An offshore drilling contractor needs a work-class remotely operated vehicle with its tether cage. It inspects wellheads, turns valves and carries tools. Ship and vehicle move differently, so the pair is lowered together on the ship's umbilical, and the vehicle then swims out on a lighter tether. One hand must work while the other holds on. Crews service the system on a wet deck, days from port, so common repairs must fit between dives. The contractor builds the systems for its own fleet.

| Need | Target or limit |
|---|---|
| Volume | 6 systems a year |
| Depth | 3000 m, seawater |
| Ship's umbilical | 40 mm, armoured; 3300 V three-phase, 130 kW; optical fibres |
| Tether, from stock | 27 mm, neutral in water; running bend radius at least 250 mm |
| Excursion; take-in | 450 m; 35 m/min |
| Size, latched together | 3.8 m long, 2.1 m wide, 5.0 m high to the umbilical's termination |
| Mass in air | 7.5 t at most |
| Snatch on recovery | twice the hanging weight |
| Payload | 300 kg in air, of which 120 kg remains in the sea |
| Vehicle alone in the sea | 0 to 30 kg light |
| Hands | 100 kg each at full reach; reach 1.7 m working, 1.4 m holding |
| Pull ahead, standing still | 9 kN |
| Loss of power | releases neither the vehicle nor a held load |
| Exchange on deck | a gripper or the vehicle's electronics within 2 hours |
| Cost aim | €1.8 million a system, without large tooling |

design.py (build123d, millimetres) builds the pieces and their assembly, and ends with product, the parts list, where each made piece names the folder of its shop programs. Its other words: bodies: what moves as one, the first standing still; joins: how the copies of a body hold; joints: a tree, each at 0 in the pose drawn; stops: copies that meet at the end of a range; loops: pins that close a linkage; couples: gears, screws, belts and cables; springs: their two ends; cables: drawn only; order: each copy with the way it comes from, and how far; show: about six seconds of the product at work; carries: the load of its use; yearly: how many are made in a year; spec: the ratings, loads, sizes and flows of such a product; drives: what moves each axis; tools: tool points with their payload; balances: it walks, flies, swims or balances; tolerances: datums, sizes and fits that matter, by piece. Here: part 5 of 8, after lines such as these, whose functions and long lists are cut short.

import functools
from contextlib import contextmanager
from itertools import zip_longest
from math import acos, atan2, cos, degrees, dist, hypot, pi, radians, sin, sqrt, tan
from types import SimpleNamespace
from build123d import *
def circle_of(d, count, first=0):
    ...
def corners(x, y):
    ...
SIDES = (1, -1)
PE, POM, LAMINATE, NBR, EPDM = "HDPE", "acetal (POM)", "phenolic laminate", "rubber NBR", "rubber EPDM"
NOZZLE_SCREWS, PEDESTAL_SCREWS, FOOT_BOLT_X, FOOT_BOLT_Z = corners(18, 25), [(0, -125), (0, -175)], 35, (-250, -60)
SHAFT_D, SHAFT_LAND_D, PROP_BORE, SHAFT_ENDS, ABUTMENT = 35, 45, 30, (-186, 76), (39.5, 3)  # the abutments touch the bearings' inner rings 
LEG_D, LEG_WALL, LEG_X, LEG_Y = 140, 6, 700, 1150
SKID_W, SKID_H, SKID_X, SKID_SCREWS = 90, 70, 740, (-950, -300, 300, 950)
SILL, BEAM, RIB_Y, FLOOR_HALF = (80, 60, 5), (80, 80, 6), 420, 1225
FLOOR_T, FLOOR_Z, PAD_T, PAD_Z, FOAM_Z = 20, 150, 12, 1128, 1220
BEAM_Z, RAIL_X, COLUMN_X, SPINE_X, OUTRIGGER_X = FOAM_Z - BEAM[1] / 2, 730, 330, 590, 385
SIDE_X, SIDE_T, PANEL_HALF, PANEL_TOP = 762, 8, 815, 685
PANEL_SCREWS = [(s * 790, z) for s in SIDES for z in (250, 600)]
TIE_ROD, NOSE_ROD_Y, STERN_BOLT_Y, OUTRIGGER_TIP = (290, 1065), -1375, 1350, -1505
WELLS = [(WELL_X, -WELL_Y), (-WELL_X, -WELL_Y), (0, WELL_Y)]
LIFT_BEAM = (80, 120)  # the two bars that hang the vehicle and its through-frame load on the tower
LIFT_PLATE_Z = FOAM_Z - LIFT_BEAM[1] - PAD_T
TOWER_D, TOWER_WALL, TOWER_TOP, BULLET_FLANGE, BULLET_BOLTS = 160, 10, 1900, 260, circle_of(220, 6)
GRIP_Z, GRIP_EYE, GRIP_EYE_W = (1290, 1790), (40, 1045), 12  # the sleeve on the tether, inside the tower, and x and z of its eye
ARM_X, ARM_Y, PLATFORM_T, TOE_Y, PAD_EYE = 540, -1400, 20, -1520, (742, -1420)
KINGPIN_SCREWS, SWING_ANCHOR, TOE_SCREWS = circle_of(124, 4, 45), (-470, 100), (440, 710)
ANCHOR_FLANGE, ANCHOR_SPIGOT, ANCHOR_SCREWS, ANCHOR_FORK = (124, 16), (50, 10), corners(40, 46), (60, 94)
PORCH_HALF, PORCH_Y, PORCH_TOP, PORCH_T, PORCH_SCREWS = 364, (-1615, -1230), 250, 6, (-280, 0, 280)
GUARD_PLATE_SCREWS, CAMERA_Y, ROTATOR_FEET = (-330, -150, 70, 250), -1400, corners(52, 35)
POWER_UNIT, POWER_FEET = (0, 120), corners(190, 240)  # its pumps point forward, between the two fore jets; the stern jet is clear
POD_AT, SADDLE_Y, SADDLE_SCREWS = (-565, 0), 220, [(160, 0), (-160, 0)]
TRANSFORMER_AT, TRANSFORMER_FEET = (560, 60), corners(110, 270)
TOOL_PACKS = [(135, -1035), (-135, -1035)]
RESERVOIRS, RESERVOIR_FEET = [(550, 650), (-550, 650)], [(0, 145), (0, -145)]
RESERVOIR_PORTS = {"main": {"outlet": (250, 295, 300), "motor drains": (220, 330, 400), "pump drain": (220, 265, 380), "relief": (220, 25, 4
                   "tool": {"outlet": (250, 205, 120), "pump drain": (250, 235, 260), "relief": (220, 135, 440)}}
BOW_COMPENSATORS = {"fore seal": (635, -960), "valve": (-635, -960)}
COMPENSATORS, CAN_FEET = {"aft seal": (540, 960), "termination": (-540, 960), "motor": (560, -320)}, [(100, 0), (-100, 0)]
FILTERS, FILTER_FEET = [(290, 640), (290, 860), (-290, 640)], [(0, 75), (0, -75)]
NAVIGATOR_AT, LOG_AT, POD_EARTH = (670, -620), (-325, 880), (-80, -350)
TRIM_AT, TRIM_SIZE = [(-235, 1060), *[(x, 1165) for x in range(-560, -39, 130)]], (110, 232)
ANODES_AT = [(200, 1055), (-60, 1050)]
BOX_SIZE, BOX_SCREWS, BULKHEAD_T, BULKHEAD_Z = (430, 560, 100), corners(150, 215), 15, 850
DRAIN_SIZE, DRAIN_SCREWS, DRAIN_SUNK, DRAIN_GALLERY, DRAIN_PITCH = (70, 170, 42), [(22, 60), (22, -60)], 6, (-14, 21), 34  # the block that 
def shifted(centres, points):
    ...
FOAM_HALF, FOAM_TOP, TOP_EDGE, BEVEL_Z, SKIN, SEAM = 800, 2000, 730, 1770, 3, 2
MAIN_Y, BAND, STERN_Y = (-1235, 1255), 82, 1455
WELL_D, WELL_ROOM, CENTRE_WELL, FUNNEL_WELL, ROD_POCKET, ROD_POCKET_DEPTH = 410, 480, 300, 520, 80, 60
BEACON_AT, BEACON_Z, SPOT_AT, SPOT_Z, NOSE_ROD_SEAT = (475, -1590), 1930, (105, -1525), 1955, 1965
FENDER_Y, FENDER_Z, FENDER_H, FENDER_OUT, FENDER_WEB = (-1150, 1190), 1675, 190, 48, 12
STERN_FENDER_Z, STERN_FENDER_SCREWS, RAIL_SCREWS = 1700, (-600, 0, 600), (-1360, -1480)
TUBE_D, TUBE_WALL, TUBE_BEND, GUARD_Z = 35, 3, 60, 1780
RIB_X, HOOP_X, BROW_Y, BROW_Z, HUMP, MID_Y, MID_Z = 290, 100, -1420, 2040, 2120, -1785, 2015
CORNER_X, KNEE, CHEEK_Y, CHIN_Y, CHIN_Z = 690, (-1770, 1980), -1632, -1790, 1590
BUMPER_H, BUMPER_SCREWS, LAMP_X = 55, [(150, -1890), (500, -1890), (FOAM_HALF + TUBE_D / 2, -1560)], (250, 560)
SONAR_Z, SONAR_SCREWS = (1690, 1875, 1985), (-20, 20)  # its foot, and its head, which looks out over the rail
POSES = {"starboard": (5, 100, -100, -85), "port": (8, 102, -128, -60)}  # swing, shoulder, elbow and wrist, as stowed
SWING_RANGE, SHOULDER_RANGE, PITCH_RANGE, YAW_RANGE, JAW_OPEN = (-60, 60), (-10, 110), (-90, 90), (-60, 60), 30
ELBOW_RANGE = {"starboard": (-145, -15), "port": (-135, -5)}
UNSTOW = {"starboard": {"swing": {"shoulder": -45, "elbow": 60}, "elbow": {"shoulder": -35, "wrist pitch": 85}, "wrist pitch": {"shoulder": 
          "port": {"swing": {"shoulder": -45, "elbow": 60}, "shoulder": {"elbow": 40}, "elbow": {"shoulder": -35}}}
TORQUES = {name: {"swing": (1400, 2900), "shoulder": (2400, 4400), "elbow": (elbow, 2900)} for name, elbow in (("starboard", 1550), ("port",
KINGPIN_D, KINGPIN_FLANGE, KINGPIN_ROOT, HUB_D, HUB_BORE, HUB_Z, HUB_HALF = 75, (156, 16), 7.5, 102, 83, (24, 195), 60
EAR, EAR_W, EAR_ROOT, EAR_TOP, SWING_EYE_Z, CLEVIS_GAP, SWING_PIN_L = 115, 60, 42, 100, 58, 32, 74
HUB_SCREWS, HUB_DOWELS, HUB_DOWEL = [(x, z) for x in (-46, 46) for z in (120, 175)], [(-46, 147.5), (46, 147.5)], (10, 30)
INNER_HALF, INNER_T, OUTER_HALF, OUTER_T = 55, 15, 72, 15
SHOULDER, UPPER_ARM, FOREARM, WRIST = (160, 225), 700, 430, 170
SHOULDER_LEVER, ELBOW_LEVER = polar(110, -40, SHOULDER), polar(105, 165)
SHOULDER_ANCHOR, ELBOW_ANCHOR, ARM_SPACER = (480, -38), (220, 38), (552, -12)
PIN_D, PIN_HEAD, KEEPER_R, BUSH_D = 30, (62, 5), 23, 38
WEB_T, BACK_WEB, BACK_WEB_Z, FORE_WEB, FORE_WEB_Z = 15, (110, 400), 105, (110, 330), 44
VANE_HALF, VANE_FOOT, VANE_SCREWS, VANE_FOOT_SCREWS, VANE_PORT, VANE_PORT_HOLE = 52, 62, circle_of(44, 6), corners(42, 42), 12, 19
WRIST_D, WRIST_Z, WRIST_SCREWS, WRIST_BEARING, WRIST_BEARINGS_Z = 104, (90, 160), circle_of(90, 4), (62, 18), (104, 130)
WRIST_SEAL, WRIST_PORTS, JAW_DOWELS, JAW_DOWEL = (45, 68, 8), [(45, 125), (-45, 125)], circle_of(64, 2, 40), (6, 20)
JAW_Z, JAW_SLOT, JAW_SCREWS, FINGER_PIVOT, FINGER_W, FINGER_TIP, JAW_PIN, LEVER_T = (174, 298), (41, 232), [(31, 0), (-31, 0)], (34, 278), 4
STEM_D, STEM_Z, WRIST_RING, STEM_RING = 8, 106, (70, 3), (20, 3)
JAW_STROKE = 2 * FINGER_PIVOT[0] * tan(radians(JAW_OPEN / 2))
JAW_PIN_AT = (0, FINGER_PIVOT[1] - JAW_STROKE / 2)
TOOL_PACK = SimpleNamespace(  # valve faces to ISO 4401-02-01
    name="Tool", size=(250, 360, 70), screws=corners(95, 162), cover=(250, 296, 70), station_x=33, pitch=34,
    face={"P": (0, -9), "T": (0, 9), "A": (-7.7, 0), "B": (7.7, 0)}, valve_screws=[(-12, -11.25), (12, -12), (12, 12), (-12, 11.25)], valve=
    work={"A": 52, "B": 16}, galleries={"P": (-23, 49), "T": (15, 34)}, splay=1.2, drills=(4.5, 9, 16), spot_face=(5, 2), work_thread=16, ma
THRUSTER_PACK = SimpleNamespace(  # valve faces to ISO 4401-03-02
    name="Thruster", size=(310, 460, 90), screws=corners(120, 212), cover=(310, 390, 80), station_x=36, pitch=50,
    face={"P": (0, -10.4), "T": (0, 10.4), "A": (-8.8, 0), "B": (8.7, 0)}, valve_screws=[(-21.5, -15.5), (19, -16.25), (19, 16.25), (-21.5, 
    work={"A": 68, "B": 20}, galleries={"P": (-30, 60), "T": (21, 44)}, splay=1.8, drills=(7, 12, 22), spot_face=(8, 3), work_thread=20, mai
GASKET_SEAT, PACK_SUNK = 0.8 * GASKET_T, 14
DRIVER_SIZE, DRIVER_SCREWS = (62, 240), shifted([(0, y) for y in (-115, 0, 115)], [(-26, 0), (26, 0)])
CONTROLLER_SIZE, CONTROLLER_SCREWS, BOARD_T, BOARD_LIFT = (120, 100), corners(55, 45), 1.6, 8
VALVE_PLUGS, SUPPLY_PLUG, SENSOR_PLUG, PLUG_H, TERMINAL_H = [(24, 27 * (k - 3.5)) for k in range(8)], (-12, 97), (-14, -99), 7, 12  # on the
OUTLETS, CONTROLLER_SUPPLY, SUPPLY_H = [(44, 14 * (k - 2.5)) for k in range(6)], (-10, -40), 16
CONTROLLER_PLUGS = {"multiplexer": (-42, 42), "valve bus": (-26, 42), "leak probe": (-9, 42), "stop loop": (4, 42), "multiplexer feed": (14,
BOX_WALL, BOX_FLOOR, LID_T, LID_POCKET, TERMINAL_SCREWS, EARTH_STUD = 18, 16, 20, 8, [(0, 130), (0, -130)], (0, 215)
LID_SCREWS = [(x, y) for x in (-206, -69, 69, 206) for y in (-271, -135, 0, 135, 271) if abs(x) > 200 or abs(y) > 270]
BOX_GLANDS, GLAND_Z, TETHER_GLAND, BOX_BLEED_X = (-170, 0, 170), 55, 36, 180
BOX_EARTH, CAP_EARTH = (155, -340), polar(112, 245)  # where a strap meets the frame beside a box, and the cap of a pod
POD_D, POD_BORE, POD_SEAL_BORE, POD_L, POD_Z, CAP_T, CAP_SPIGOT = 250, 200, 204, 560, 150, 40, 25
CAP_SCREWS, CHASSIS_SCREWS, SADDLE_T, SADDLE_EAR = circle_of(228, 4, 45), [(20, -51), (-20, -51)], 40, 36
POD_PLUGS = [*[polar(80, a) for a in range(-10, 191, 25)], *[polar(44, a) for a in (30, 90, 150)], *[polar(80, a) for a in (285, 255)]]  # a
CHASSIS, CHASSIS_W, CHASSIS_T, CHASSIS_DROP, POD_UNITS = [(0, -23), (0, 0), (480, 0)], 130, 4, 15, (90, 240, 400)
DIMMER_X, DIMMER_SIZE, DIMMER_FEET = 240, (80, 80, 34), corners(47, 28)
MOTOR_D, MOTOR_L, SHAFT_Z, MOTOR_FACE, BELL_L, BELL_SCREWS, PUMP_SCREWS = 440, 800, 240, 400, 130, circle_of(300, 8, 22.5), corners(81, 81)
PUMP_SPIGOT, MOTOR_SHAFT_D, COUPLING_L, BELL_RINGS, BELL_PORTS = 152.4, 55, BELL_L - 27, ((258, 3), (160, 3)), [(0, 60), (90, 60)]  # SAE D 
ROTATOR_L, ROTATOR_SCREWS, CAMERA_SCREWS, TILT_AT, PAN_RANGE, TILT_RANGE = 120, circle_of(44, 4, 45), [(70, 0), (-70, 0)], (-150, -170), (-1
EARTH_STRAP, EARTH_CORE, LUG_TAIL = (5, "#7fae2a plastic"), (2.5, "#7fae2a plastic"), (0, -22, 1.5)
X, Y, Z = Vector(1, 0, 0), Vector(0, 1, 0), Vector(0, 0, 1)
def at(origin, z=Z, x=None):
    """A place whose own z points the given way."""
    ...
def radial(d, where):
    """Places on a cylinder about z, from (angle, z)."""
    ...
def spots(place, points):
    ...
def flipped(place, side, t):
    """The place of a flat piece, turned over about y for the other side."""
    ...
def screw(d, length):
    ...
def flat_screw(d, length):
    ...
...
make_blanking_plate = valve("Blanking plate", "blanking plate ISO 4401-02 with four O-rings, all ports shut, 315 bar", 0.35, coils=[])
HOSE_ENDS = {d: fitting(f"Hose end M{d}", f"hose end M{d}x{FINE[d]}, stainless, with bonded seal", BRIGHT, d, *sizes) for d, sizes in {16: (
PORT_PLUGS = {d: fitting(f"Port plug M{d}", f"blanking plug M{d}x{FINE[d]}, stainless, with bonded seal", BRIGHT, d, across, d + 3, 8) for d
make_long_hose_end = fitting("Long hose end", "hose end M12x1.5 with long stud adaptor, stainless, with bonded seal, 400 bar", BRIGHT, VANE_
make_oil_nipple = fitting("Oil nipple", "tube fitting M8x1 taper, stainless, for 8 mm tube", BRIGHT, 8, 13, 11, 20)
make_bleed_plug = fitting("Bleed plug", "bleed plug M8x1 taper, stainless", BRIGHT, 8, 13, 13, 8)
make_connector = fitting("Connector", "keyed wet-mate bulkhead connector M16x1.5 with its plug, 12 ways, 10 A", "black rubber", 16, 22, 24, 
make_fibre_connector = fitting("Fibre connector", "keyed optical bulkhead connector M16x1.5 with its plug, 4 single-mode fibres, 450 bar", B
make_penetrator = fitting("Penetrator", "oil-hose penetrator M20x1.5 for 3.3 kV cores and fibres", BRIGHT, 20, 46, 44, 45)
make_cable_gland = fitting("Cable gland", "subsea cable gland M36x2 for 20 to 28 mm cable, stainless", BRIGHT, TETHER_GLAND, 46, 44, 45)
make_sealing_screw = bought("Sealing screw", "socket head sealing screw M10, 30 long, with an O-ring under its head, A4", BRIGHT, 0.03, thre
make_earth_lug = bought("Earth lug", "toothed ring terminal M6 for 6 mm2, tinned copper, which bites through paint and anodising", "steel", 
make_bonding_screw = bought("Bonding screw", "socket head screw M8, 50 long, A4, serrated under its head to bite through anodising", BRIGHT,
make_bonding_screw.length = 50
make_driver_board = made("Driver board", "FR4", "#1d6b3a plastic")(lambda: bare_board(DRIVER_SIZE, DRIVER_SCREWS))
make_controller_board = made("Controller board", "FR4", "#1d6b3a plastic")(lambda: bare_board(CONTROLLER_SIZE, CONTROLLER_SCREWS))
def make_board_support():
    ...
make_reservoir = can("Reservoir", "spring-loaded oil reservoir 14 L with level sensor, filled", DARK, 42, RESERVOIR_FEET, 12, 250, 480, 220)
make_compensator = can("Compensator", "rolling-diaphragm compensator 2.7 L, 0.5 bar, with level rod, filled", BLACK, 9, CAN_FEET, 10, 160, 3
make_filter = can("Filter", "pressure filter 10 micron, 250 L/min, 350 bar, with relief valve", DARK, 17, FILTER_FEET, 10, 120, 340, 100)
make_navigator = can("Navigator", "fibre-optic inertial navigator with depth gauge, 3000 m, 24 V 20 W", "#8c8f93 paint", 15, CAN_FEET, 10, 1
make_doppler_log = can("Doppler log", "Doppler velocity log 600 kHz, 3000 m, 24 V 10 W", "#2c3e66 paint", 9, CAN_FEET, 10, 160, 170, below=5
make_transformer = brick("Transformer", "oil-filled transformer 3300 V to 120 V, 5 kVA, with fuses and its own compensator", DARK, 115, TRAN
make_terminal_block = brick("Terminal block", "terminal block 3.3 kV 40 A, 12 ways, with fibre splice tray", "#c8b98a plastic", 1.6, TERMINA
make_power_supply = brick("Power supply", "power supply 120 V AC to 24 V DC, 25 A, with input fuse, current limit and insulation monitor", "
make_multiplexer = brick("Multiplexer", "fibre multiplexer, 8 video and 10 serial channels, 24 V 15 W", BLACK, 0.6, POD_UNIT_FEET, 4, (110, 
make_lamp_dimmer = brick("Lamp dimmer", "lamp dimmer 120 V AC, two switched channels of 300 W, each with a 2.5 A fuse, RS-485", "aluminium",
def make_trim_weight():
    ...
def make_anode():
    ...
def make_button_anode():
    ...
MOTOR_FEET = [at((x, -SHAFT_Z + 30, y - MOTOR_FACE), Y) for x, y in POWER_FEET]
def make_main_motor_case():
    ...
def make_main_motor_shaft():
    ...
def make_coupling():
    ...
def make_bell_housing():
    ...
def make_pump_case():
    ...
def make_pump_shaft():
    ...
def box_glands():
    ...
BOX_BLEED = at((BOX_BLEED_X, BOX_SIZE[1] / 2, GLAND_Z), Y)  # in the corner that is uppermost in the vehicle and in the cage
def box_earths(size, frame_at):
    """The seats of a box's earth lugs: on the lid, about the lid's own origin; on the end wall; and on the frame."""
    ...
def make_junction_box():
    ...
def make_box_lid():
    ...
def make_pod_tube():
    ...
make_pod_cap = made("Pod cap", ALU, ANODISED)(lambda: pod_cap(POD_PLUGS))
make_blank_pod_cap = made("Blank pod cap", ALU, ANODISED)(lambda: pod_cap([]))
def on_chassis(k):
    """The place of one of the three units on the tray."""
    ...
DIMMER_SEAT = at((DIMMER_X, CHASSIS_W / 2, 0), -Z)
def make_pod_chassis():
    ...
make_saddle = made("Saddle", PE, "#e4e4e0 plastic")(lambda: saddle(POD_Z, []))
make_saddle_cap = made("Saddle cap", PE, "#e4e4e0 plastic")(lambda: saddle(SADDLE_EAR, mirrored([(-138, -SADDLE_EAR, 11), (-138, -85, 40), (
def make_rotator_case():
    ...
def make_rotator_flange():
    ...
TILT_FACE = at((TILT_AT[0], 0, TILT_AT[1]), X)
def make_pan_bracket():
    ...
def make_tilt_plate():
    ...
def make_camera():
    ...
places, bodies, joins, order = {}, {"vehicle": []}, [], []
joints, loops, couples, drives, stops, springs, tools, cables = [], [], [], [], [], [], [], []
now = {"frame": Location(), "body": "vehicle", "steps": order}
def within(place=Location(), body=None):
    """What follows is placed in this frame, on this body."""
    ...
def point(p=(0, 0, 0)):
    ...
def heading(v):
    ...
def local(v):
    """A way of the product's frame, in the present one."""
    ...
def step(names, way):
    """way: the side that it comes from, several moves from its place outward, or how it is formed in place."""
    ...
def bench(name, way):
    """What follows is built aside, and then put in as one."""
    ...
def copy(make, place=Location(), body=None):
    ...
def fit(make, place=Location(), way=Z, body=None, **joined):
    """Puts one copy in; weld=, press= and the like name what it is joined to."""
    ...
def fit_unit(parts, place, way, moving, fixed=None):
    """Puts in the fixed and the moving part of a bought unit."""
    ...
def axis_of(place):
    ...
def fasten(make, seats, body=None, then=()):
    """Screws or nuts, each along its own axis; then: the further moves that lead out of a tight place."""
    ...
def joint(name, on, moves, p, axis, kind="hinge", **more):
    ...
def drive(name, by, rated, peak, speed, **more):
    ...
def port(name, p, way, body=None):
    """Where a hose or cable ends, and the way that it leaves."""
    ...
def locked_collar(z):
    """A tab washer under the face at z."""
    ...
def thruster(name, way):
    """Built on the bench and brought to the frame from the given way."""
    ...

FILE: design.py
def vehicle_frame():
    """TIG-welded from the floor up."""
    sill_z = SKID_H + SILL[1] / 2
    floor = fit(make_floor, Pos(0, 0, FLOOR_Z - FLOOR_T))
    sills = [fit(make_sill, at((s * SKID_X, -FLOOR_HALF, sill_z), Y), -Z, weld=floor) for s in SIDES]
    ribs = [fit(make_floor_beam, at((SILL[0] / 2 - SKID_X, y, sill_z), X), -Z, weld=[floor, *sills]) for y in (-LEG_Y, -RIB_Y, RIB_Y, LEG_Y)]
    for s in SIDES:
        fit(make_toe_beam, at((s * ARM_X, TOE_Y, sill_z), Y), -Z, weld=[floor, ribs[0]])
        fit(make_arm_platform, flipped(Pos(0, 0, FLOOR_Z), s, PLATFORM_T), weld=floor)
    fit(make_porch, Pos(0, PORCH_Y[0], 0), weld=floor)
    pads, columns, corner_rails = {}, {}, {}
    for sx in SIDES:
        for sy in SIDES:
            columns[sx, sy] = fit(make_column, Pos(sx * COLUMN_X, sy * RIB_Y, FLOOR_Z), weld=floor)
            leg = fit(make_leg, Pos(sx * LEG_X, sy * LEG_Y, FLOOR_Z), weld=floor)
            web = fit(make_stern_gusset if sy > 0 else make_bow_gusset, at((SIDE_X if sx > 0 else -SIDE_X - SIDE_T, 0, 0), X), X * sx, weld=[floor, leg])
            for y, z in PANEL_SCREWS:
                if y * sy > 0:
                    fit(make_panel_tab, at((sx * (SIDE_X - SIDE_T), y, z), X * sx, Y * sy), -X * sx, weld=web)
            pads[sx, sy] = fit(make_corner_pad, flipped(Pos(0, 0, PAD_Z) * Rot(0, 0, 90 - 90 * sy), sx * sy, PAD_T), weld=[leg, web])
            corner_rails[sx, sy] = fit(make_corner_rail, at((sx * RAIL_X, sy * 940, BEAM_Z), Y * sy), weld=pads[sx, sy])
        fit(make_bulkhead, at((sx * (COLUMN_X + BEAM[0] / 2), 0, BULKHEAD_Z), X * sx), X * sx, weld=[columns[sx, 1], columns[sx, -1]])
    ends = {s: fit(make_end_beam, at((-TOP_HALF, s * LEG_Y, BEAM_Z), X), weld=[pads[1, s], pads[-1, s], corner_rails[1, s], corner_rails[-1, s]]) for s in SIDES}
    wells = {s: fit(make_well_beam, at((-TOP_HALF, s * RIB_Y, BEAM_Z), X, Z), weld=[columns[1, s], columns[-1, s]]) for s in SIDES}
    lifts = []
    for s in SIDES:
        fit(make_side_rail, at((s * RAIL_X, -540, BEAM_Z), Y, Z), weld=list(wells.values()))
        for sy in SIDES:
            spine = fit(make_spine, at((s * SPINE_X, sy * (RIB_Y + BEAM[0] / 2), BEAM_Z), Y * sy), weld=[wells[sy], ends[sy], pads[s, sy]])
            start = Vector(s * THRUST_RIB[0][0], sy * THRUST_RIB[0][1], BEAM_Z)
            fit(make_thrust_rib, at(start, Vector(s, -sy), Vector(s, sy)), weld=[pads[s, sy], ends[sy], spine])
        fit(make_stern_outrigger, at((s * OUTRIGGER_X, OUTRIGGER_ROOT, BEAM_Z), Y), weld=ends[1])
        lifts.append(fit(make_lift_beam, at((s * (TOWER_D + LIFT_BEAM[0]) / 2, BEAM[0] / 2 - RIB_Y, FOAM_Z - LIFT_BEAM[1] / 2), Y), weld=list(wells.values())))
    fit(make_spine, at((0, -RIB_Y - BEAM[0] / 2, BEAM_Z), -Y), weld=[wells[-1], ends[-1]])
    outriggers = [fit(make_bow_outrigger, at((x, -OUTRIGGER_ROOT, BEAM_Z), -Y), weld=ends[-1]) for x in (-OUTRIGGER_X, 0, OUTRIGGER_X)]
    fit(make_camera_plate, Pos(0, CAMERA_Y, PAD_Z), -Z, weld=outriggers[1])
    base = fit(make_lift_plate, Pos(0, 0, LIFT_PLATE_Z), [-Z * 100, Y * 1600], weld=lifts)
    tower = fit(make_lift_tower, Pos(0, 0, LIFT_PLATE_Z + PAD_T), weld=[base, *lifts])
    for y in (GRIP_EYE_W / 2 + PAD_T, -GRIP_EYE_W / 2):
        fit(make_tether_lug, at((0, y, LIFT_PLATE_Z), -Y, X), [-Z * 100, Y * 1600], weld=base)
    fit(make_cable_grip, way=[-Z * 800, Y * 1600])
    for s, make in zip(SIDES, (bolt(16, 60), lock_nut(16))):
        fasten(make, [at((GRIP_EYE[0], s * (GRIP_EYE_W / 2 + PAD_T), GRIP_EYE[1]), Y * s)])
    fit(make_tower_flange, Pos(0, 0, TOWER_TOP - 20), weld=tower)
    fit(make_bullet, Pos(0, 0, TOWER_TOP))
    fasten(bolt(16, 45), spots(Pos(0, 0, TOWER_TOP + 25), BULLET_BOLTS))
    for s in SIDES:
        fit(make_skid, at((s * SKID_X, -FLOOR_HALF, SKID_H / 2), Y), X * s)
        for y in SKID_SCREWS:
            fit(screw(12, 110), Pos(s * SKID_X, y, FLOOR_Z), [Z * 125, -Y * y / 2, X * s * 200])
        fit(make_toe_bumper, at((s * sum(TOE_SCREWS) / 2 + 200, TOE_Y - 20, FLOOR_Z + PLATFORM_T / 2 - 30), -X, -Z), -Y)
        fasten(flat_screw(10, 60), [at((s * x, TOE_Y - 40, FLOOR_Z + PLATFORM_T / 2), -Y) for x in TOE_SCREWS])
        fit(make_eye_bolt, Pos(s * PAD_EYE[0], PAD_EYE[1], FLOOR_Z + PLATFORM_T) * Rot(0, 0, -30))
    fit(make_porch_bumper, at((340, PORCH_Y[0] + 2, PORCH_TOP - PORCH_T - 25), -X, -Y), -Y)
    fasten(screw(8, 30), [Pos(x, PORCH_Y[0] + 16, PORCH_TOP) for x in PORCH_SCREWS])


def thrusters():
    for sx, hand in ((1, "port"), (-1, "starboard")):
        for sy, end in ((-1, "fore"), (1, "aft")):
            place = level_thruster(sx, sy)
            with within(place):
                thruster(f"{end} {hand} thruster", [local(v) for v in (-Z * 8, -X * sx * 160, Y * sy * 1300)])
            fasten(bolt(12, 35), foot_bolts(place, PAD_T))
    for (x, y), name in zip(WELLS, ("port", "starboard", "stern")):
        place = Pos(x, y, BEAM_Z - FOOT_BOLT_Z[0]) * Rot(0, 0, 180 * (y < 0))
        with within(place):
            thruster(f"{name} lift thruster", Z)
        fasten(bolt(12, 100), foot_bolts(place, BEAM[0], FOOT_BOLT_Z[:1]))


def side_guards():
    for s in SIDES:
        fit(make_valve_guard, at((TOP_HALF - 6 if s > 0 else -TOP_HALF, 0, 0), X), [-X * s * 10, -Z * 80, X * s * 400])
        fasten(screw(6, 12), [at((s * (TOP_HALF - 6), y, BEAM_Z), -X * s) for y in GUARD_PLATE_SCREWS])


def side_panels():
    for s in SIDES:
        face = at((s * SIDE_X, 0, 0), X * s, Y * s)
        fit(make_side_panel, face, X * s)
        fasten(flat_screw(8, 16), spots(face * Pos(0, 0, SIDE_T), PANEL_SCREWS))


def buoyancy():
    for skin in (make_port_flank_skin, make_starboard_flank_skin, make_port_crown_skin, make_starboard_crown_skin, make_port_nose_skin, make_starboard_nose_skin, make_stern_skin):
        with bench(skin.piece.lower(), Z):
            fit(skin)
            fit(skin.foam, way="poured")
    seat = FOAM_TOP - ROD_POCKET_DEPTH
    for x, y in corners(*TIE_ROD):
        fit(tie_rod(20, 875), Pos(x, y, seat + 32))
        fasten(make_flange_nut, [Pos(x, y, seat), at((x, y, PAD_Z), -Z)])
    for s in SIDES:
        x = s * OUTRIGGER_X
        fit(tie_rod(16, 880), Pos(x, NOSE_ROD_Y, NOSE_ROD_SEAT + 30))
        fit(make_spacer, Pos(x, NOSE_ROD_Y, NOSE_ROD_SEAT))
        fasten(lock_nut(16), [Pos(x, NOSE_ROD_Y, NOSE_ROD_SEAT + 6), at((x, NOSE_ROD_Y, FOAM_Z - BEAM[1]), -Z)])
        fasten(bolt(16, 130), [at((x, STERN_BOLT_Y, FOAM_Z - BEAM[1]), -Z)])
        start = at((s * FOAM_HALF, FENDER_Y[0], FENDER_Z), Y, X * s)
        fit(make_side_fender, start, X * s)
        fit(make_fender_strip, start * Pos(FENDER_WEB + 3, 0, 0), X * s)
        fasten(screw(10, 50), fender_seats(s, FENDER_WEB + 6))
        for k, y in zip(SIDES, FENDER_ENDS):
            fit(make_fender_end, at((s * FOAM_HALF, y, FENDER_Z), X * s, -Z * s * k), X * s)
        fasten(screw(10, 50), fender_seats(s, 18, FENDER_ENDS))
    fit(make_stern_fender, at((-820, STERN_Y, STERN_FENDER_Z), X, Y), Y)
    fasten(screw(10, 50), [at((x, STERN_Y + FENDER_WEB, STERN_FENDER_Z), Y) for x in STERN_FENDER_SCREWS])


def nose_guard():
    def tube(make, way=None, shift=0, **joined):
        """A straight one comes along its own axis."""
        place = tube_place(make.piece)
        return fit(make, Pos(shift, 0, 0) * place, way or axis_of(place), **joined)

    for s in SIDES:
        fit(make_spot_lamp, Pos(s * SPOT_AT[0], SPOT_AT[1], SPOT_Z))
    with bench("nose guard", -Y * 800):
        cross = tube(make_guard_cross_tube)
        upper = [tube(make, way, s * x, weld=cross) for s in SIDES for make, way, x in ((make_guard_upper_rib, Y, RIB_X), (make_guard_hoop, Vector(0, 80, 60), HOOP_X))]
        brow = tube(make_guard_brow, Y, weld=upper)
        sides = [tube(make, X * s, weld=[brow, cross]) for s, make in zip(SIDES, (make_port_corner_tube, make_starboard_corner_tube))]
        lower = [tube(make_guard_lower_rib, shift=s * RIB_X, weld=cross) for s in SIDES]
        ribs = [tube(make, weld=side) for make, side in zip((make_port_side_rib, make_starboard_side_rib), sides)]
        cheeks = [tube(make, Vector(s * 100, 120, -30), weld=hosts) for s, make, *hosts in zip(SIDES, (make_port_cheek_tube, make_starboard_cheek_tube), sides, ribs)]
        tube(make_guard_chin_tube, -Y, weld=cheeks)
        rail = tube(make_guard_rail, [Vector(0, -15, -25), -Y * 700], weld=[*sides, *lower, *cheeks])
        for s in SIDES:
            fit(make_guard_foot, at((s * FOAM_HALF, sum(RAIL_SCREWS) / 2, GUARD_Z - 30), X * s, Y * s), -Z, weld=rail)
        for s in SIDES:
            fit(make_nose_bumper, flipped(Pos(0, 0, GUARD_Z - TUBE_D / 2 - BUMPER_H), s, BUMPER_H), [-Z * 5, X * s * 60 - Y * 60])
        fasten(screw(8, 70), bumper_seats(GUARD_Z + TUBE_D / 2))
        for k, seat in enumerate(lamp_seats(CHIN_Z - TUBE_D / 2)):
            fit(make_flood_lamp, seat, -Z)
            fit(bolt(8, 50), seat * Pos(0, 0, TUBE_D))
            for line, x in (("in", -14), ("out", 14)):
                port(f"lamp {k + 1} {line}", seat.position + Vector(x, 50, -70), Y)
        fit(make_sonar, way=Y * 600)
        fasten(screw(8, 55), sonar_seats(TUBE_D / 2))
        port("sonar", (0, MID_Y, SONAR_Z[0]), -Z)
    fasten(screw(10, 40), [at((s * (FOAM_HALF + 6), y, GUARD_Z - 30), X * s) for s in SIDES for y in RAIL_SCREWS])
    for s, hand in ((1, "port"), (-1, "starboard")):
        fit(make_beacon, Pos(s * BEACON_AT[0], BEACON_AT[1], BEACON_Z), Z * 250)
        port(f"{hand} spot lamp", (s * (SPOT_AT[0] - 27), SPOT_AT[1] + 20, SPOT_Z + 83), -X * s)


def ram(name, parts, on, moved, anchor, eye, axis, way, facing):
    """A cylinder from the anchor on one body to the eye on another; its ports face the given way."""
    anchor, eye = Vector(anchor), Vector(eye)
    line = (eye - anchor).normalized()
    barrel, rod = name + " barrel", name + " rod"
    names = [copy(make, at(p, line.cross(axis), line), body) for make, p, body in zip(parts, (anchor, eye), (barrel, rod))]
    step(names, way)
    out, facing = (eye - anchor).length - parts[0].closed, (facing - line * line.dot(facing)).normalized()
    for hose, back in zip("AB", (12, 28)):
        port(f"{name} {hose}", anchor + line * (parts[0].gland - back) + facing * parts[0].d / 2, facing, barrel)
    joint(name + " trunnion", on, barrel, anchor, axis)
    joint(name + " stroke", barrel, rod, anchor, line, "slide", range=[round(-out, 2), round(parts[0].stroke - out, 2)])
    loops.append({"between": [rod, moved], "at": point(eye), "axis": heading(axis)})
    return names


def side_plates(makes, half, screws, bushes=()):
    """The two side plates of a link, with their bushes and screws."""
    for s, make in zip(SIDES, makes):
        face = at((0, -s * half, 0), -Y * s, X)
        side = fit(make, face, -Y * s)
        for x, z in bushes:
            fit(make_link_bush, face * Pos(x, s * z, INNER_T), -Y * s, press=side)
    for make, where, depth in screws:
        fasten(make, both_sides(half + INNER_T, where, depth))


def pin(make, half, where, keeper=16):
    seat = at((where[0], -half, where[1]), -Y, X)
    fit(make, seat, -Y * 190)
    fit(flat_screw(6, keeper), seat * Pos(KEEPER_R, 0, PIN_HEAD[1]), -Y)


def hand(name, on):
    """Wrist motor, spindle and jaw, along z from the face that carries them."""
    spindle = name + " hand"
    motor = fit_unit((make_wrist_motor_case, make_wrist_motor_shaft), Location(), Z, spindle)
    fasten(screw(8, 25), spots(Pos(0, 0, 12), VANE_FOOT_SCREWS))
    fit(o_ring(*WRIST_RING), Pos(0, 0, WRIST_Z[0] - 1.2))
    with bench(name + " spindle", Z):
        housing = fit(make_wrist_housing)
        taper = bearing("Wrist bearing", "taper roller bearing 32007, 35 x 62 x 18", SHAFT_D, 49, *WRIST_BEARING)
        races = [fit_unit(taper, Pos(0, 0, WRIST_BEARINGS_Z[0]), -Z, spindle)]
        fit(make_cone_spacer, Pos(0, 0, WRIST_BEARINGS_Z[0] + WRIST_BEARING[1]), body=spindle)
        races.append(fit_unit(taper, Pos(0, 0, WRIST_BEARINGS_Z[1]), Z, spindle))
        joins.extend([outer, housing, "press"] for outer, _ in races)
        fit(lip_seal("Wrist seal", NBR, *WRIST_SEAL), Pos(0, 0, WRIST_Z[1] - 9), press=housing)
        with within(body=spindle):
            with bench(name + " dowelled spindle", Z * 90):  # the bare flange lies on an anvil while its dowels are pressed in
                shaft = fit(make_wrist_spindle, press=[inner for _, inner in races])
                for seat in spots(Pos(0, 0, JAW_Z[0] - JAW_DOWEL[1] / 2), JAW_DOWELS):
                    fit(dowel(*JAW_DOWEL), seat, press=shaft)
            locked_collar(WRIST_BEARINGS_Z[0])
    fasten(screw(6, 80), spots(Pos(0, 0, WRIST_Z[1]), WRIST_SCREWS))
    oil_filled(name + " wrist", *radial(WRIST_D, WRIST_PORTS))
    joint(name + " wrist", on, spindle, (0, 0, 0), Z)
    drive(name + " wrist", motor, 170, 205, 210, brake=True)
    with within(body=spindle):
        piston = name + " jaw piston"
        fit(o_ring(*STEM_RING), Pos(0, 0, JAW_Z[0] + 1.2))
        ram_unit = fit_unit((make_jaw_cylinder_case, make_jaw_cylinder_rod), Location(), Z * 90, piston)
        palm = fit(make_jaw_body, way=Z * 130)
        fasten(screw(8, 70), spots(Pos(0, 0, JAW_SLOT[1]), JAW_SCREWS))
        for s, finger in zip(SIDES, (name + " upper finger", name + " lower finger")):
            with within(Rot(0, 0, 90 - 90 * s)):
                fit(make_finger, at((0, FINGER_W / 2, 0), -Y, X), X, finger)
                fit(dowel(JAW_PIN, 70), at((FINGER_PIVOT[0], -35, FINGER_PIVOT[1]), Y), Y, press=palm)
                joint(finger, spindle, finger, (FINGER_PIVOT[0], 0, FINGER_PIVOT[1]), Y, range=[0, JAW_OPEN])
                loops.append({"between": [finger, piston], "type": "slot", "at": point((0, 0, JAW_PIN_AT[1])), "axis": heading(Y), "along": heading(Vector(FINGER_PIVOT[0], 0, JAW_STROKE / 2).normalized())})
        fit(dowel(JAW_PIN, 40), at((0, -20, JAW_PIN_AT[1]), Y), Y * 70, piston, press=ram_unit[1])
    joint(name + " jaw", spindle, piston, (0, 0, JAW_PIN_AT[1]), Z, "slide", range=[0, round(JAW_STROKE, 2)])
    drive(name + " jaw", ram_unit, 19000, 23000, 15, brake=True)
    tools.append({"on": palm, "at": point((0, 0, FINGER_TIP - 20)), "payload_kg": 100})
    for line, s in zip("AB", SIDES):
        port(f"{name} wrist motor {line}", (0, -s * (WRIST_D / 2 - 1), 40), -Y * s)
        port(f"{name} jaw cylinder {line}", (0, -s * (WRIST_D / 2 - 1), 65), -Y * s)
    port(name + " joint sensors", (WRIST_D / 2 - 1, 0, 50), X)


def unstowed(name):
    """The moves that bring an arm out from under the nose before this joint has its whole range."""
    arm_name, axis = name.split(" ", 1)
    first = {f"{arm_name} {other}": angle for other, angle in UNSTOW[arm_name].get(axis, {}).items()}
    return {"after": first} if first else {}


def vane(name, on, moves, span, posed, way):
    unit = [copy(make_vane_actuator_case, body=moves), copy(make_vane_actuator_shaft, Rot(0, posed, 0), on)]
    step(unit, way)
    joint(name, on, moves, (0, 0, 0), -Y, range=[end - posed for end in span], **unstowed(name))
    drive(name, unit, 800, 870, 30, brake=True)


def vane_hoses(name):
    """The hose ends reach the shaft's two ports through the side plates; their hexagons stand outside."""
    for line, seat in zip("AB", VANE_PORTS):
        socket(f"{name} actuator {line}", make_long_hose_end, seat)

def arm(name, side):
    """The starboard arm has seven functions; the port one has a knuckle in place of wrist pitch and yaw."""
    swing, lift, bend, pitch = POSES[name]
    turret, upper, fore = (f"{name} {link}" for link in ("turret", "upper arm", "forearm"))
    turned = Rot(0, 0, swing)
    shoulder = turned * Pos(SHOULDER[0], 0, SHOULDER[1]) * Rot(0, -lift, 0)
    elbow = shoulder * Pos(UPPER_ARM, 0, 0) * Rot(0, -bend, 0)
    wrist = elbow * Pos(FOREARM, 0, 0) * Rot(0, -pitch, 0)

    def on(link, p):
        return (link * Pos(p[0], 0, p[1])).position

    across, ear = (turned * Pos(0, 1, 0)).position, (turned * Pos(0, -side * EAR, SWING_EYE_Z)).position
    anchor = Vector(SWING_ANCHOR[0], -side * SWING_ANCHOR[1], 0)
    with within(Pos(side * ARM_X, ARM_Y, FLOOR_Z + PLATFORM_T) * Rot(0, 0, -90)):
        fit(make_kingpin)
        fasten(flat_screw(12, 35), spots(Pos(0, 0, KINGPIN_FLANGE[1]), KINGPIN_SCREWS))
        with bench(turret, [Z * 200, X * 900]):
            with within(turned, turret):
                hub = fit(make_turret_hub, Rot(0, 0, 90 + 90 * side))
                fit(make_swing_bush, Pos(0, 0, HUB_Z[1]), press=hub)
                fit(make_swing_bush, at((0, 0, HUB_Z[0]), -Z), -Z, press=hub)
                side_plates((make_right_turret_plate, make_left_turret_plate), INNER_HALF, [(screw(12, 35), HUB_SCREWS, 0)], [SHOULDER])
                for seat in both_sides(INNER_HALF + INNER_T, HUB_DOWELS, HUB_DOWEL[1]):
                    fit(dowel(*HUB_DOWEL), seat, axis_of(seat), press=hub)
            slew = ram(name + " swing cylinder", SWING_CYLINDER, "vehicle", turret, anchor + Z * SWING_EYE_Z, ear, Z, -across * side * 80, Z)
            fit(make_anchor_block, Pos(anchor), -X * 80)
            for seat, body in ((turned * Rot(0, 0, 90 + 90 * side) * EAR_SEAT, turret), (Pos(anchor) * ANCHOR_SEAT, "vehicle")):
                fit(make_swing_pin, seat, Z * 200, body)
                fit(flat_screw(6, 16), seat * Pos(KEEPER_R, 0, PIN_HEAD[1]), Z * 200, body)
        fit(make_kingpin_cap, Pos(0, 0, KINGPIN_TOP))
        fit(screw(16, 35), Pos(0, 0, KINGPIN_TOP + 10))
        fasten(flat_screw(12, 35), spots(Pos(anchor + Z * ANCHOR_FLANGE[1]), ANCHOR_SCREWS), then=[Z * 250, -Y * side * 250, X * 900])
        with bench(name + " arm", [on(turned, (900, 0))]):
            with within(elbow, fore):
                for s in SIDES:
                    fit(make_forearm_web, Pos(0, 0, s * FORE_WEB_Z), Z * s)
            with within(wrist, fore):
                vane(name + " wrist pitch", fore, name + " yoke", PITCH_RANGE, pitch, X) if side < 0 else fit(make_knuckle, way=X)
            fold = ram(name + " elbow cylinder", LINK_CYLINDER, upper, fore, on(shoulder, ELBOW_ANCHOR), on(elbow, ELBOW_LEVER), across, across * 200, axis_of(shoulder))
            with within(elbow, fore):
                side_plates((make_right_forearm_plate, make_left_forearm_plate), INNER_HALF,
                            [(screw(8, 25), [*web_screws(FORE_WEB, FORE_WEB_Z), *web_screws(FORE_WEB, -FORE_WEB_Z)], 8), (screw(8, 20), shifted([(FOREARM, 0)], VANE_SCREWS), 8)], [(0, 0)])
                pin(make_short_pin, INNER_HALF + INNER_T - PIN_HEAD[1], ELBOW_LEVER, 12)
            if side < 0:
                with within(wrist, fore):
                    vane_hoses(name + " wrist pitch")
            hoist = ram(name + " shoulder cylinder", LINK_CYLINDER, upper, turret, on(shoulder, SHOULDER_ANCHOR), on(turned, SHOULDER_LEVER), across, across * 200, axis_of(shoulder))
            with within(shoulder, upper):
                fit(make_back_web, Pos(0, 0, BACK_WEB_Z))
                fit(make_arm_spacer, at((ARM_SPACER[0], 0, ARM_SPACER[1]), Y), Y * 160)
                side_plates((make_right_upper_plate, make_left_upper_plate), OUTER_HALF, [(screw(8, 25), web_screws(BACK_WEB, BACK_WEB_Z), 8), (screw(12, 35), [ARM_SPACER], 0)])
                for where in ((UPPER_ARM, 0), ELBOW_ANCHOR, SHOULDER_ANCHOR):
                    pin(make_long_pin, OUTER_HALF + OUTER_T, where)
        with within(shoulder, upper):
            pin(make_long_pin, OUTER_HALF + OUTER_T, (0, 0))
        with within(turned, turret):
            pin(make_short_pin, INNER_HALF + INNER_T - PIN_HEAD[1], SHOULDER_LEVER, 12)
        for axis, (first, second), p, way, span, posed, by in (("swing", ("vehicle", turret), (0, 0, 0), Z, SWING_RANGE, swing, slew), ("shoulder", (turret, upper), shoulder.position, -across, SHOULDER_RANGE, lift, hoist),
                                                               ("elbow", (upper, fore), elbow.position, -across, ELBOW_RANGE[name], bend, fold)):
            joint(f"{name} {axis}", first, second, p, way, range=[end - posed for end in span], **unstowed(f"{name} {axis}"))
            drive(f"{name} {axis}", by, *TORQUES[name][axis], 25, brake=True)  # the brake is the cylinder's load-holding valves
        carrier = fore
        if side < 0:
            carrier = name + " wrist body"
            with within(wrist, name + " yoke"):
                fit(make_wrist_yoke, way=X)
                fasten(screw(8, 30), spots(at((VANE_FOOT + 16, 0, 0), X), VANE_FOOT_SCREWS))
                with within(Pos(WRIST, 0, 0) * Rot(90, 0, 0)):
                    vane(name + " wrist yaw", name + " yoke", carrier, YAW_RANGE, 0, X * 110)
                    fasten(screw(8, 20), both_sides(INNER_HALF + INNER_T, VANE_SCREWS, 8))
                    vane_hoses(name + " wrist yaw")
            wrist = wrist * Pos(WRIST, 0, 0)
        with within(wrist * at((VANE_FOOT, 0, 0), X, Z), carrier):
            hand(name, carrier)
        links[name] = [now["frame"] * link for link in (Location(), turned, shoulder, elbow)]


links = {}


def screwed_down(make, place, way=Z):
    """A bought unit on its feet."""
    fit(make, place, way)
    fasten(make.screw, spots(place * Pos(0, 0, make.foot), make.feet), then=[Z * make.height, *way[1:]] if isinstance(way, list) else ())


def socket(name, make, seat):
    """A fitting, where the hose or cable of that name ends."""
    fasten(make, [seat])
    port(name, (seat * Pos(0, 0, make.out)).position, axis_of(seat))


def oil_filled(name, feed, bleed):
    """A housing that a compensator keeps full."""
    socket(name + " oil", make_oil_nipple, feed)
    fasten(make_bleed_plug, [bleed])


def wire(d, *through, finish="#b8322a plastic"):
    """A short lead inside a housing, through (point, direction)."""
    cables.append({"d": d, "finish": finish, "through": [[now["body"], point(p), heading(Vector(way).normalized())] for p, way in through]})


def pack_wiring(pack, valves):
    """From the cover's connectors to the driver board, and from the board to each valve's coils; the manifold's top is at z = 0."""
    board = Vector(driver_x(pack), 0, BOARD_LIFT + BOARD_T)
    supply, _, sensors = [seat.position + Z * (GASKET_SEAT - 11) for seat in cover_plugs(pack)]
    wire(3, (supply, -Z), (board + Vector(*SUPPLY_PLUG, TERMINAL_H), -Z))
    wire(3, (sensors, -Z), (board + Vector(*SENSOR_PLUG, PLUG_H), -Z))
    for (x, y), seat in list(zip(VALVE_PLUGS, valve_seats(pack)))[:valves]:
        for s in SIDES:
            start, end = board + Vector(x, y + 2.5 * s, PLUG_H), Vector(pack.station_x, seat.position.Y + 6 * s, pack.valve[2])
            way = Vector(end.X - start.X, end.Y - start.Y).normalized()
            wire(2, (start, Z), (Vector(start.X, start.Y, end.Z + 14) + way * 25, way), (end + Z * 14 - way * 14, way), (end, -Z))


def board_on(make, place, points):
    fit(make, place * Pos(0, 0, BOARD_LIFT), snap=[fit(make_board_support, seat) for seat in spots(place, points)])


def valve_pack(name, pack, functions, way, mains=("P", "T", None, None)):
    """Built and flushed on the bench. functions: the valve of each. A spare station gets a blanking plate, and a spare port a plug."""
    top, seats = Pos(0, 0, pack.size[2]), valve_seats(pack)
    cover = top * Pos(0, 0, GASKET_SEAT)
    hoses = [f"{function} {line}" if line == "A" or make is not make_latch_valve else None for function, make in functions.items() for line in "AB"]
    with bench(name, way):
        fit(pack.make_manifold)
        for seat, make in zip_longest(seats, functions.values(), fillvalue=make_blanking_plate):
            fit(make, seat)
        for (where, d), lines in zip(port_threads(pack), (hoses, [line and f"{name} {line}" for line in mains])):
            for seat, line in zip_longest(where, lines):
                socket(line, HOSE_ENDS[d], seat) if line else fasten(PORT_PLUGS[d], [seat])
        board_on(make_driver_board, top * Pos(driver_x(pack), 0), DRIVER_SCREWS)
        with within(top):
            pack_wiring(pack, len(functions))
        fit(pack.make_gasket, top)
        fit(pack.make_cover, cover)
        fasten(screw(6, pack.cover[2] + 15), spots(cover * Pos(0, 0, pack.cover[2]), cover_screws(pack)))
        for line, seat in zip(("signal", "oil", "sensors"), cover_plugs(pack)):
            socket(f"{name} {line}", HOSE_ENDS[16] if line == "oil" else make_connector, cover * seat)
        fasten(make_bleed_plug, [cover * cover_bleed(pack)])
    fasten(screw(10, pack.size[2]), spots(top * Pos(0, 0, -PACK_SUNK), pack.screws), then=[Z * 150, *way[1:]] if isinstance(way, list) else ())


def earth_lug(name, seat, way=None, length=10, onward=None):
    """A toothed lug under its screw, where the earth wire of that name ends; a second one may lead onward from it."""
    fit(make_earth_lug, seat, way or axis_of(seat) * 20)
    fasten(screw(6, length), [seat * Pos(0, 0, LUG_TAIL[2])])
    for line, x in ((name, -3), (onward, 3)) if onward else ((name, 0),):
        port(line, (seat * Pos(x, 0) * Pos(*LUG_TAIL)).position, axis_of(seat))


def shut_box(name, size, seal, lid, screws, frame_at):
    """Gasket and lid, and the lugs for the straps from the lid to the box and from the box to the frame."""
    top = Pos(0, 0, size[2] + GASKET_SEAT)
    fit(seal, Pos(0, 0, size[2]))
    fit(lid, top)
    fasten(screw(6, 35), spots(top * Pos(0, 0, LID_T), screws))
    on_lid, on_wall, on_frame = box_earths(size, frame_at)
    for where, seat in (("lid", top * on_lid), ("wall", on_wall), ("frame", on_frame)):
        earth_lug(f"{name} {where} earth", seat, onward=name + " bond" if where == "wall" else None)


def junction_box(name, way, oil_line=0, spare=0):
    fit(make_junction_box, way=way)
    for seat in spots(Pos(0, 0, BOX_FLOOR), BOX_SCREWS):
        fit(make_sealing_screw, seat, Z * 140)
    screwed_down(make_terminal_block, Pos(0, 0, BOX_FLOOR), Z * 110)
    fit(make_earth_lug, Pos(*EARTH_STUD, BOX_FLOOR), Z * 110)
    fit(screw(6, 10), Pos(*EARTH_STUD, BOX_FLOOR + 1.5))
    wire(4, ((0, 115, GLAND_Z), Y), ((0, EARTH_STUD[1] - 22, BOX_FLOOR + 1.5), -Z), finish="#7fae2a plastic")
    fasten(make_bleed_plug, [BOX_BLEED])
    for k, seat in enumerate(box_glands(), 1):
        fasten(PORT_PLUGS[20], [seat]) if k == spare else socket(f"{name} {k}", make_cable_gland if k == len(box_glands()) else make_penetrator, seat)
        if k not in (oil_line, spare):
            wire(10, ((seat * Pos(0, 0, -11)).position, -axis_of(seat)), (axis_of(seat) * 55 + Vector(0, seat.position.Y / 2, GLAND_Z - 5), -axis_of(seat)))
    shut_box(name, BOX_SIZE, make_box_gasket, make_box_lid, LID_SCREWS, BOX_EARTH)


def pod_terminals(name):
    for unit, k, make in (("supply", 0, make_power_supply), ("multiplexer", 1, make_multiplexer)):
        for n, p in enumerate([*corners(25, 25), (40, 0)]):
            port(f"{name} {unit} {n + 1}", (on_chassis(k) * Pos(*p, make.height)).position, Z)
    plugs = [*[(line, p, PLUG_H) for line, p in CONTROLLER_PLUGS.items()], ("24 V", CONTROLLER_SUPPLY, SUPPLY_H)]
    plugs += [(f"outlet {k + 1}{lead}", (x, y + dy), TERMINAL_H) for k, (x, y) in enumerate(OUTLETS) for lead, dy in (("a", 3.5), ("b", -3.5))]
    for line, p, height in plugs:
        port(f"{name} {line}", (on_chassis(2) * Pos(*p, BOARD_LIFT + BOARD_T + height)).position, Z)
    port(name + " sump", (POD_UNITS[2], CHASSIS_W / 2, -CHASSIS_SCREWS[0][1] - CHASSIS_DROP - POD_BORE / 2), Z)


def lamp_dimmer():
    with within(DIMMER_SEAT):
        screwed_down(make_lamp_dimmer, Location())
        for line, s, y in (("1", -1, 15), ("2", -1, -15), ("120 V", 1, 15), ("bus", 1, -15)):
            port("dimmer " + line, (s * DIMMER_SIZE[0] / 2, y, 24), X * s)


def pod_tray(name, lamps):
    with within(at((CHASSIS_W / 2, CHASSIS_SCREWS[0][1] + CHASSIS_DROP, -CAP_SPIGOT - CHASSIS_T), Y, -Z)):
        fit(make_pod_chassis, way=X)
        first, second = [at((0, CHASSIS_W / 2 + x, -CHASSIS_DROP), X, Z) for x, _ in CHASSIS_SCREWS]
        earth_lug(name + " tray earth", first, length=16)
        fasten(screw(6, 16), [second])
        screwed_down(make_power_supply, on_chassis(0))
        screwed_down(make_multiplexer, on_chassis(1))
        board_on(make_controller_board, on_chassis(2), CONTROLLER_SCREWS)
        pod_terminals(name)
        if lamps:
            lamp_dimmer()


def pod(name, cap, plugs, fibres, way, lamps=False):
    """Lies along y in its saddles. The forward cap carries the tray and every connector, so it is wired on the bench and draws out as one. fibres: the optical connector."""
    for s in SIDES:
        fit(make_saddle, at((0, s * SADDLE_Y + SADDLE_T / 2, POD_Z), -Y, X), way)
    earth_lug(name + " frame earth", Pos(*POD_EARTH))
    with bench(name, way):
        fit(make_pod_tube, at((0, 0, POD_Z), -Y, X))
        for s, make, end in ((-1, cap, "fore"), (1, make_blank_pod_cap, "aft")):
            with within(at((0, s * POD_L / 2, POD_Z), Y * s, -X * s)):
                with bench(f"{name} {end} cap", Z * (520 if make is cap else 60)):
                    fit(make)
                    fit(o_ring(196, 5), Pos(0, 0, -13.5), -Z)
                    fit(make_button_anode, Pos(0, 0, CAP_T))
                    if make is cap:
                        earth_lug(name + " cap earth", Pos(*CAP_EARTH, CAP_T) * Rot(0, 0, 75))
                        for k, seat in enumerate(spots(Pos(0, 0, CAP_T), plugs), 1):
                            socket(f"{name} {k}", make_fibre_connector if k == fibres else make_connector, seat)
                            port(f"{name} {k} inside", (seat * Pos(0, 0, -11)).position, -Z)
                        pod_tray(name, lamps)
                fasten(make_bonding_screw, spots(Pos(0, 0, CAP_T - 9), CAP_SCREWS))
    for s in SIDES:
        fit(make_saddle_cap, at((0, s * SADDLE_Y - SADDLE_T / 2, POD_Z), Y, X), [Z * 140, *way[1:]])
        fasten(screw(12, 200), [Pos(x, s * SADDLE_Y, POD_Z + SADDLE_EAR) for x, _ in SADDLE_SCREWS], then=[Z * 115, *way[1:]])


def power_unit():
    with within(at((POWER_UNIT[0], POWER_UNIT[1] - MOTOR_FACE, FLOOR_Z + SHAFT_Z), -Y, X)):
        with bench("power unit", [Y * 20, -Z * 2300]):
            motor = fit_unit((make_main_motor_case, make_main_motor_shaft), Location(), Z, "pump shaft")
            fit(make_coupling, Pos(0, 0, 12.5), body="pump shaft")
            fit(o_ring(*BELL_RINGS[0]), Pos(0, 0, -1.2))
            fit(make_bell_housing, way=Z * 130)
            fasten(screw(16, 50), spots(Pos(0, 0, 25), BELL_SCREWS))
            fit(o_ring(*BELL_RINGS[1]), Pos(0, 0, BELL_L + 1.2))
            fit_unit((make_pump_case, make_pump_shaft), Pos(0, 0, BELL_L), Z * 100, "pump shaft")
            fasten(bolt(20, 60), spots(Pos(0, 0, BELL_L + 25), PUMP_SCREWS))
            oil_filled("bell housing", *radial(270, BELL_PORTS))
        fasten(bolt(16, 50), MOTOR_FEET)
        joint("pump shaft", "vehicle", "pump shaft", (0, 0, 0), Z)
        drive("pump shaft", motor, 610, 1400, 10500)
        port("main motor", (-90, MOTOR_D / 2 + 30, -600), -X)
        port("main motor oil", (90, MOTOR_D / 2 + 30, -600), X)
        for pump, s, half, outlet, inlet in (("main pump", -1, 120, 280, 185), ("tool pump", 1, 85, 480, 395)):
            port(pump + " P", (-s * half / 3, half, BELL_L + outlet), Y)
            port(pump + " S", (s * half / 3, half, BELL_L + inlet), Y)
            port(pump + " drain", (s * half / 3, half, BELL_L + outlet), Y)


def drain_manifold():
    """On the inner face of the starboard bulkhead."""
    with within(at((-COLUMN_X - BEAM[0] / 2, 0, BULKHEAD_Z), X, Z)):
        with bench("drain manifold", [Z * 250, -Y * 1500]):
            fit(make_drain_manifold)
            socket("drain outlet", HOSE_ENDS[20], DRAIN_OUTLET)
            for name, seat in zip(THRUSTERS, DRAIN_INLETS):
                socket(name + " drain", HOSE_ENDS[16], seat)
        fasten(screw(10, 50), spots(Pos(0, 0, DRAIN_SIZE[2] - DRAIN_SUNK), DRAIN_SCREWS))


def upright(name, make, place, way, count=4):
    screwed_down(make, place, way)
    for k, p in enumerate(circle_of(0.55 * make.head, count, 180 / count)):
        port(f"{name} {k + 1}", (place * Pos(*p, make.height)).position, Z)


def rotator(name, on, moves, span, way):
    unit = fit_unit((make_rotator_case, make_rotator_flange), Location(), way, moves)
    fasten(screw(8, 20), spots(Pos(0, 0, 12), ROTATOR_FEET))
    joint(name, on, moves, (0, 0, ROTATOR_L), Z, range=list(span))
    drive(name, unit, 40, 50, 30, brake=True)


def camera():
    with within(at((0, CAMERA_Y, PAD_Z), -Z, X)):
        rotator("camera pan", "vehicle", "pan head", PAN_RANGE, Z)
        port("camera pan in", (0, -45, 40), -Y)
        port("camera pan out", (0, -45, 75), -Y)
    with within(Pos(0, CAMERA_Y, PAD_Z - ROTATOR_L), "pan head"):
        fit(make_pan_bracket, Pos(0, -65), -Z)
        fasten(screw(6, 20), spots(at((0, 0, -8), -Z), ROTATOR_SCREWS))
        with within(TILT_FACE):
            rotator("camera tilt", "pan head", "camera", TILT_RANGE, Z)
            port("camera tilt", (45, 0, 55), X)
            with within(Pos(0, 0, ROTATOR_L) * Rot(0, 0, 180), "camera"):
                fit(make_tilt_plate)
                fasten(flat_screw(6, 20), spots(Pos(0, 0, 8), ROTATOR_SCREWS))
                fit(make_camera, Pos(0, 0, 8))
                fasten(screw(8, 20), spots(Rot(180, 0, 0), CAMERA_SCREWS))
                port("camera", (-105, 0, 64), -X)


THRUSTERS = ["fore port thruster", "fore starboard thruster", "port lift thruster", "starboard lift thruster", "stern lift thruster", "aft starboard thruster", "aft port thruster"]
ARM_FUNCTIONS = {"starboard": ["swing", "shoulder", "elbow", "wrist pitch", "wrist yaw", "wrist", "jaw"], "port": ["swing", "shoulder", "elbow", "wrist", "jaw"]}


def equipment():
    def floor(p):
        return Pos(*p, FLOOR_Z)

    for name, p, s in zip(("port", "starboard"), TOOL_PACKS, SIDES):
        with within(floor(p) * Rot(0, 0, 90 - 90 * s)):
            valves = {f"{name} {f}": make_small_valve if f in TORQUES[name] else make_fine_valve for f in ARM_FUNCTIONS[name]}
            valve_pack(name + " pack", TOOL_PACK, valves, [Z * 130, -Y * s * 1000], ("P", "T", None, None) if s > 0 else (None, None, "P", "T"))
    for name, p in BOW_COMPENSATORS.items():
        upright(name + " compensator", make_compensator, floor(p) * Rot(0, 0, 90), [Z * 30, -Y * p[1] / 3, X * p[0]], 6)
    for name, p in COMPENSATORS.items():
        upright(name + " compensator", make_compensator, floor(p), [Z * 30, -Y * p[1] / 3, X * p[0]], 6)
    power_unit()
    drain_manifold()
    upright("navigator", make_navigator, floor(NAVIGATOR_AT) * Rot(0, 0, 90), [Z * 30, X * 400])
    upright("log", make_doppler_log, floor(LOG_AT) * Rot(0, 0, 90), [Z * 70, Y * 700])
    for name, p in zip(("main", "tool", "return"), FILTERS):
        upright(f"{name} filter", make_filter, floor(p), [Z * 420, Y * 900])
    for name, p in zip(("tool", "main"), RESERVOIRS):
        upright(name + " reservoir", make_reservoir, floor(p), [Z * 30, Vector(p[0] / 3, -100, 0), X * p[0]])
        for line, (d, *where) in RESERVOIR_PORTS[name].items():
            seat = floor(p) * radial(d, [where])[0]
            port(f"{name} reservoir {line}", seat.position, axis_of(seat))
    for p in ANODES_AT:
        fit(make_anode, floor(p), [Z * 220, Y * 400])
    for p in TRIM_AT:
        fit(make_trim_weight, floor(p), [Z * 40, Y * 300])
    screwed_down(make_transformer, floor(TRANSFORMER_AT), [Z * 20, X * 500])
    for line, y in (("in", -100), ("out", 100)):
        port("transformer " + line, (TRANSFORMER_AT[0], TRANSFORMER_AT[1] + y, FLOOR_Z + 380), Z)
    with within(floor(POD_AT)):
        pod("pod", make_pod_cap, POD_PLUGS, 12, [Z * 160, -X * 500], lamps=True)
    wall = COLUMN_X + BEAM[0] / 2 + BULKHEAD_T
    with within(at((wall, 0, BULKHEAD_Z), X, -Z)):
        valve_pack("thruster pack", THRUSTER_PACK, dict.fromkeys(THRUSTERS, make_thruster_valve), Z * 500, ("P", "T", "P2", "T2"))
    with within(at((-wall, 0, BULKHEAD_Z), -X, Z)):
        junction_box("termination", Z * 500, oil_line=5, spare=4)
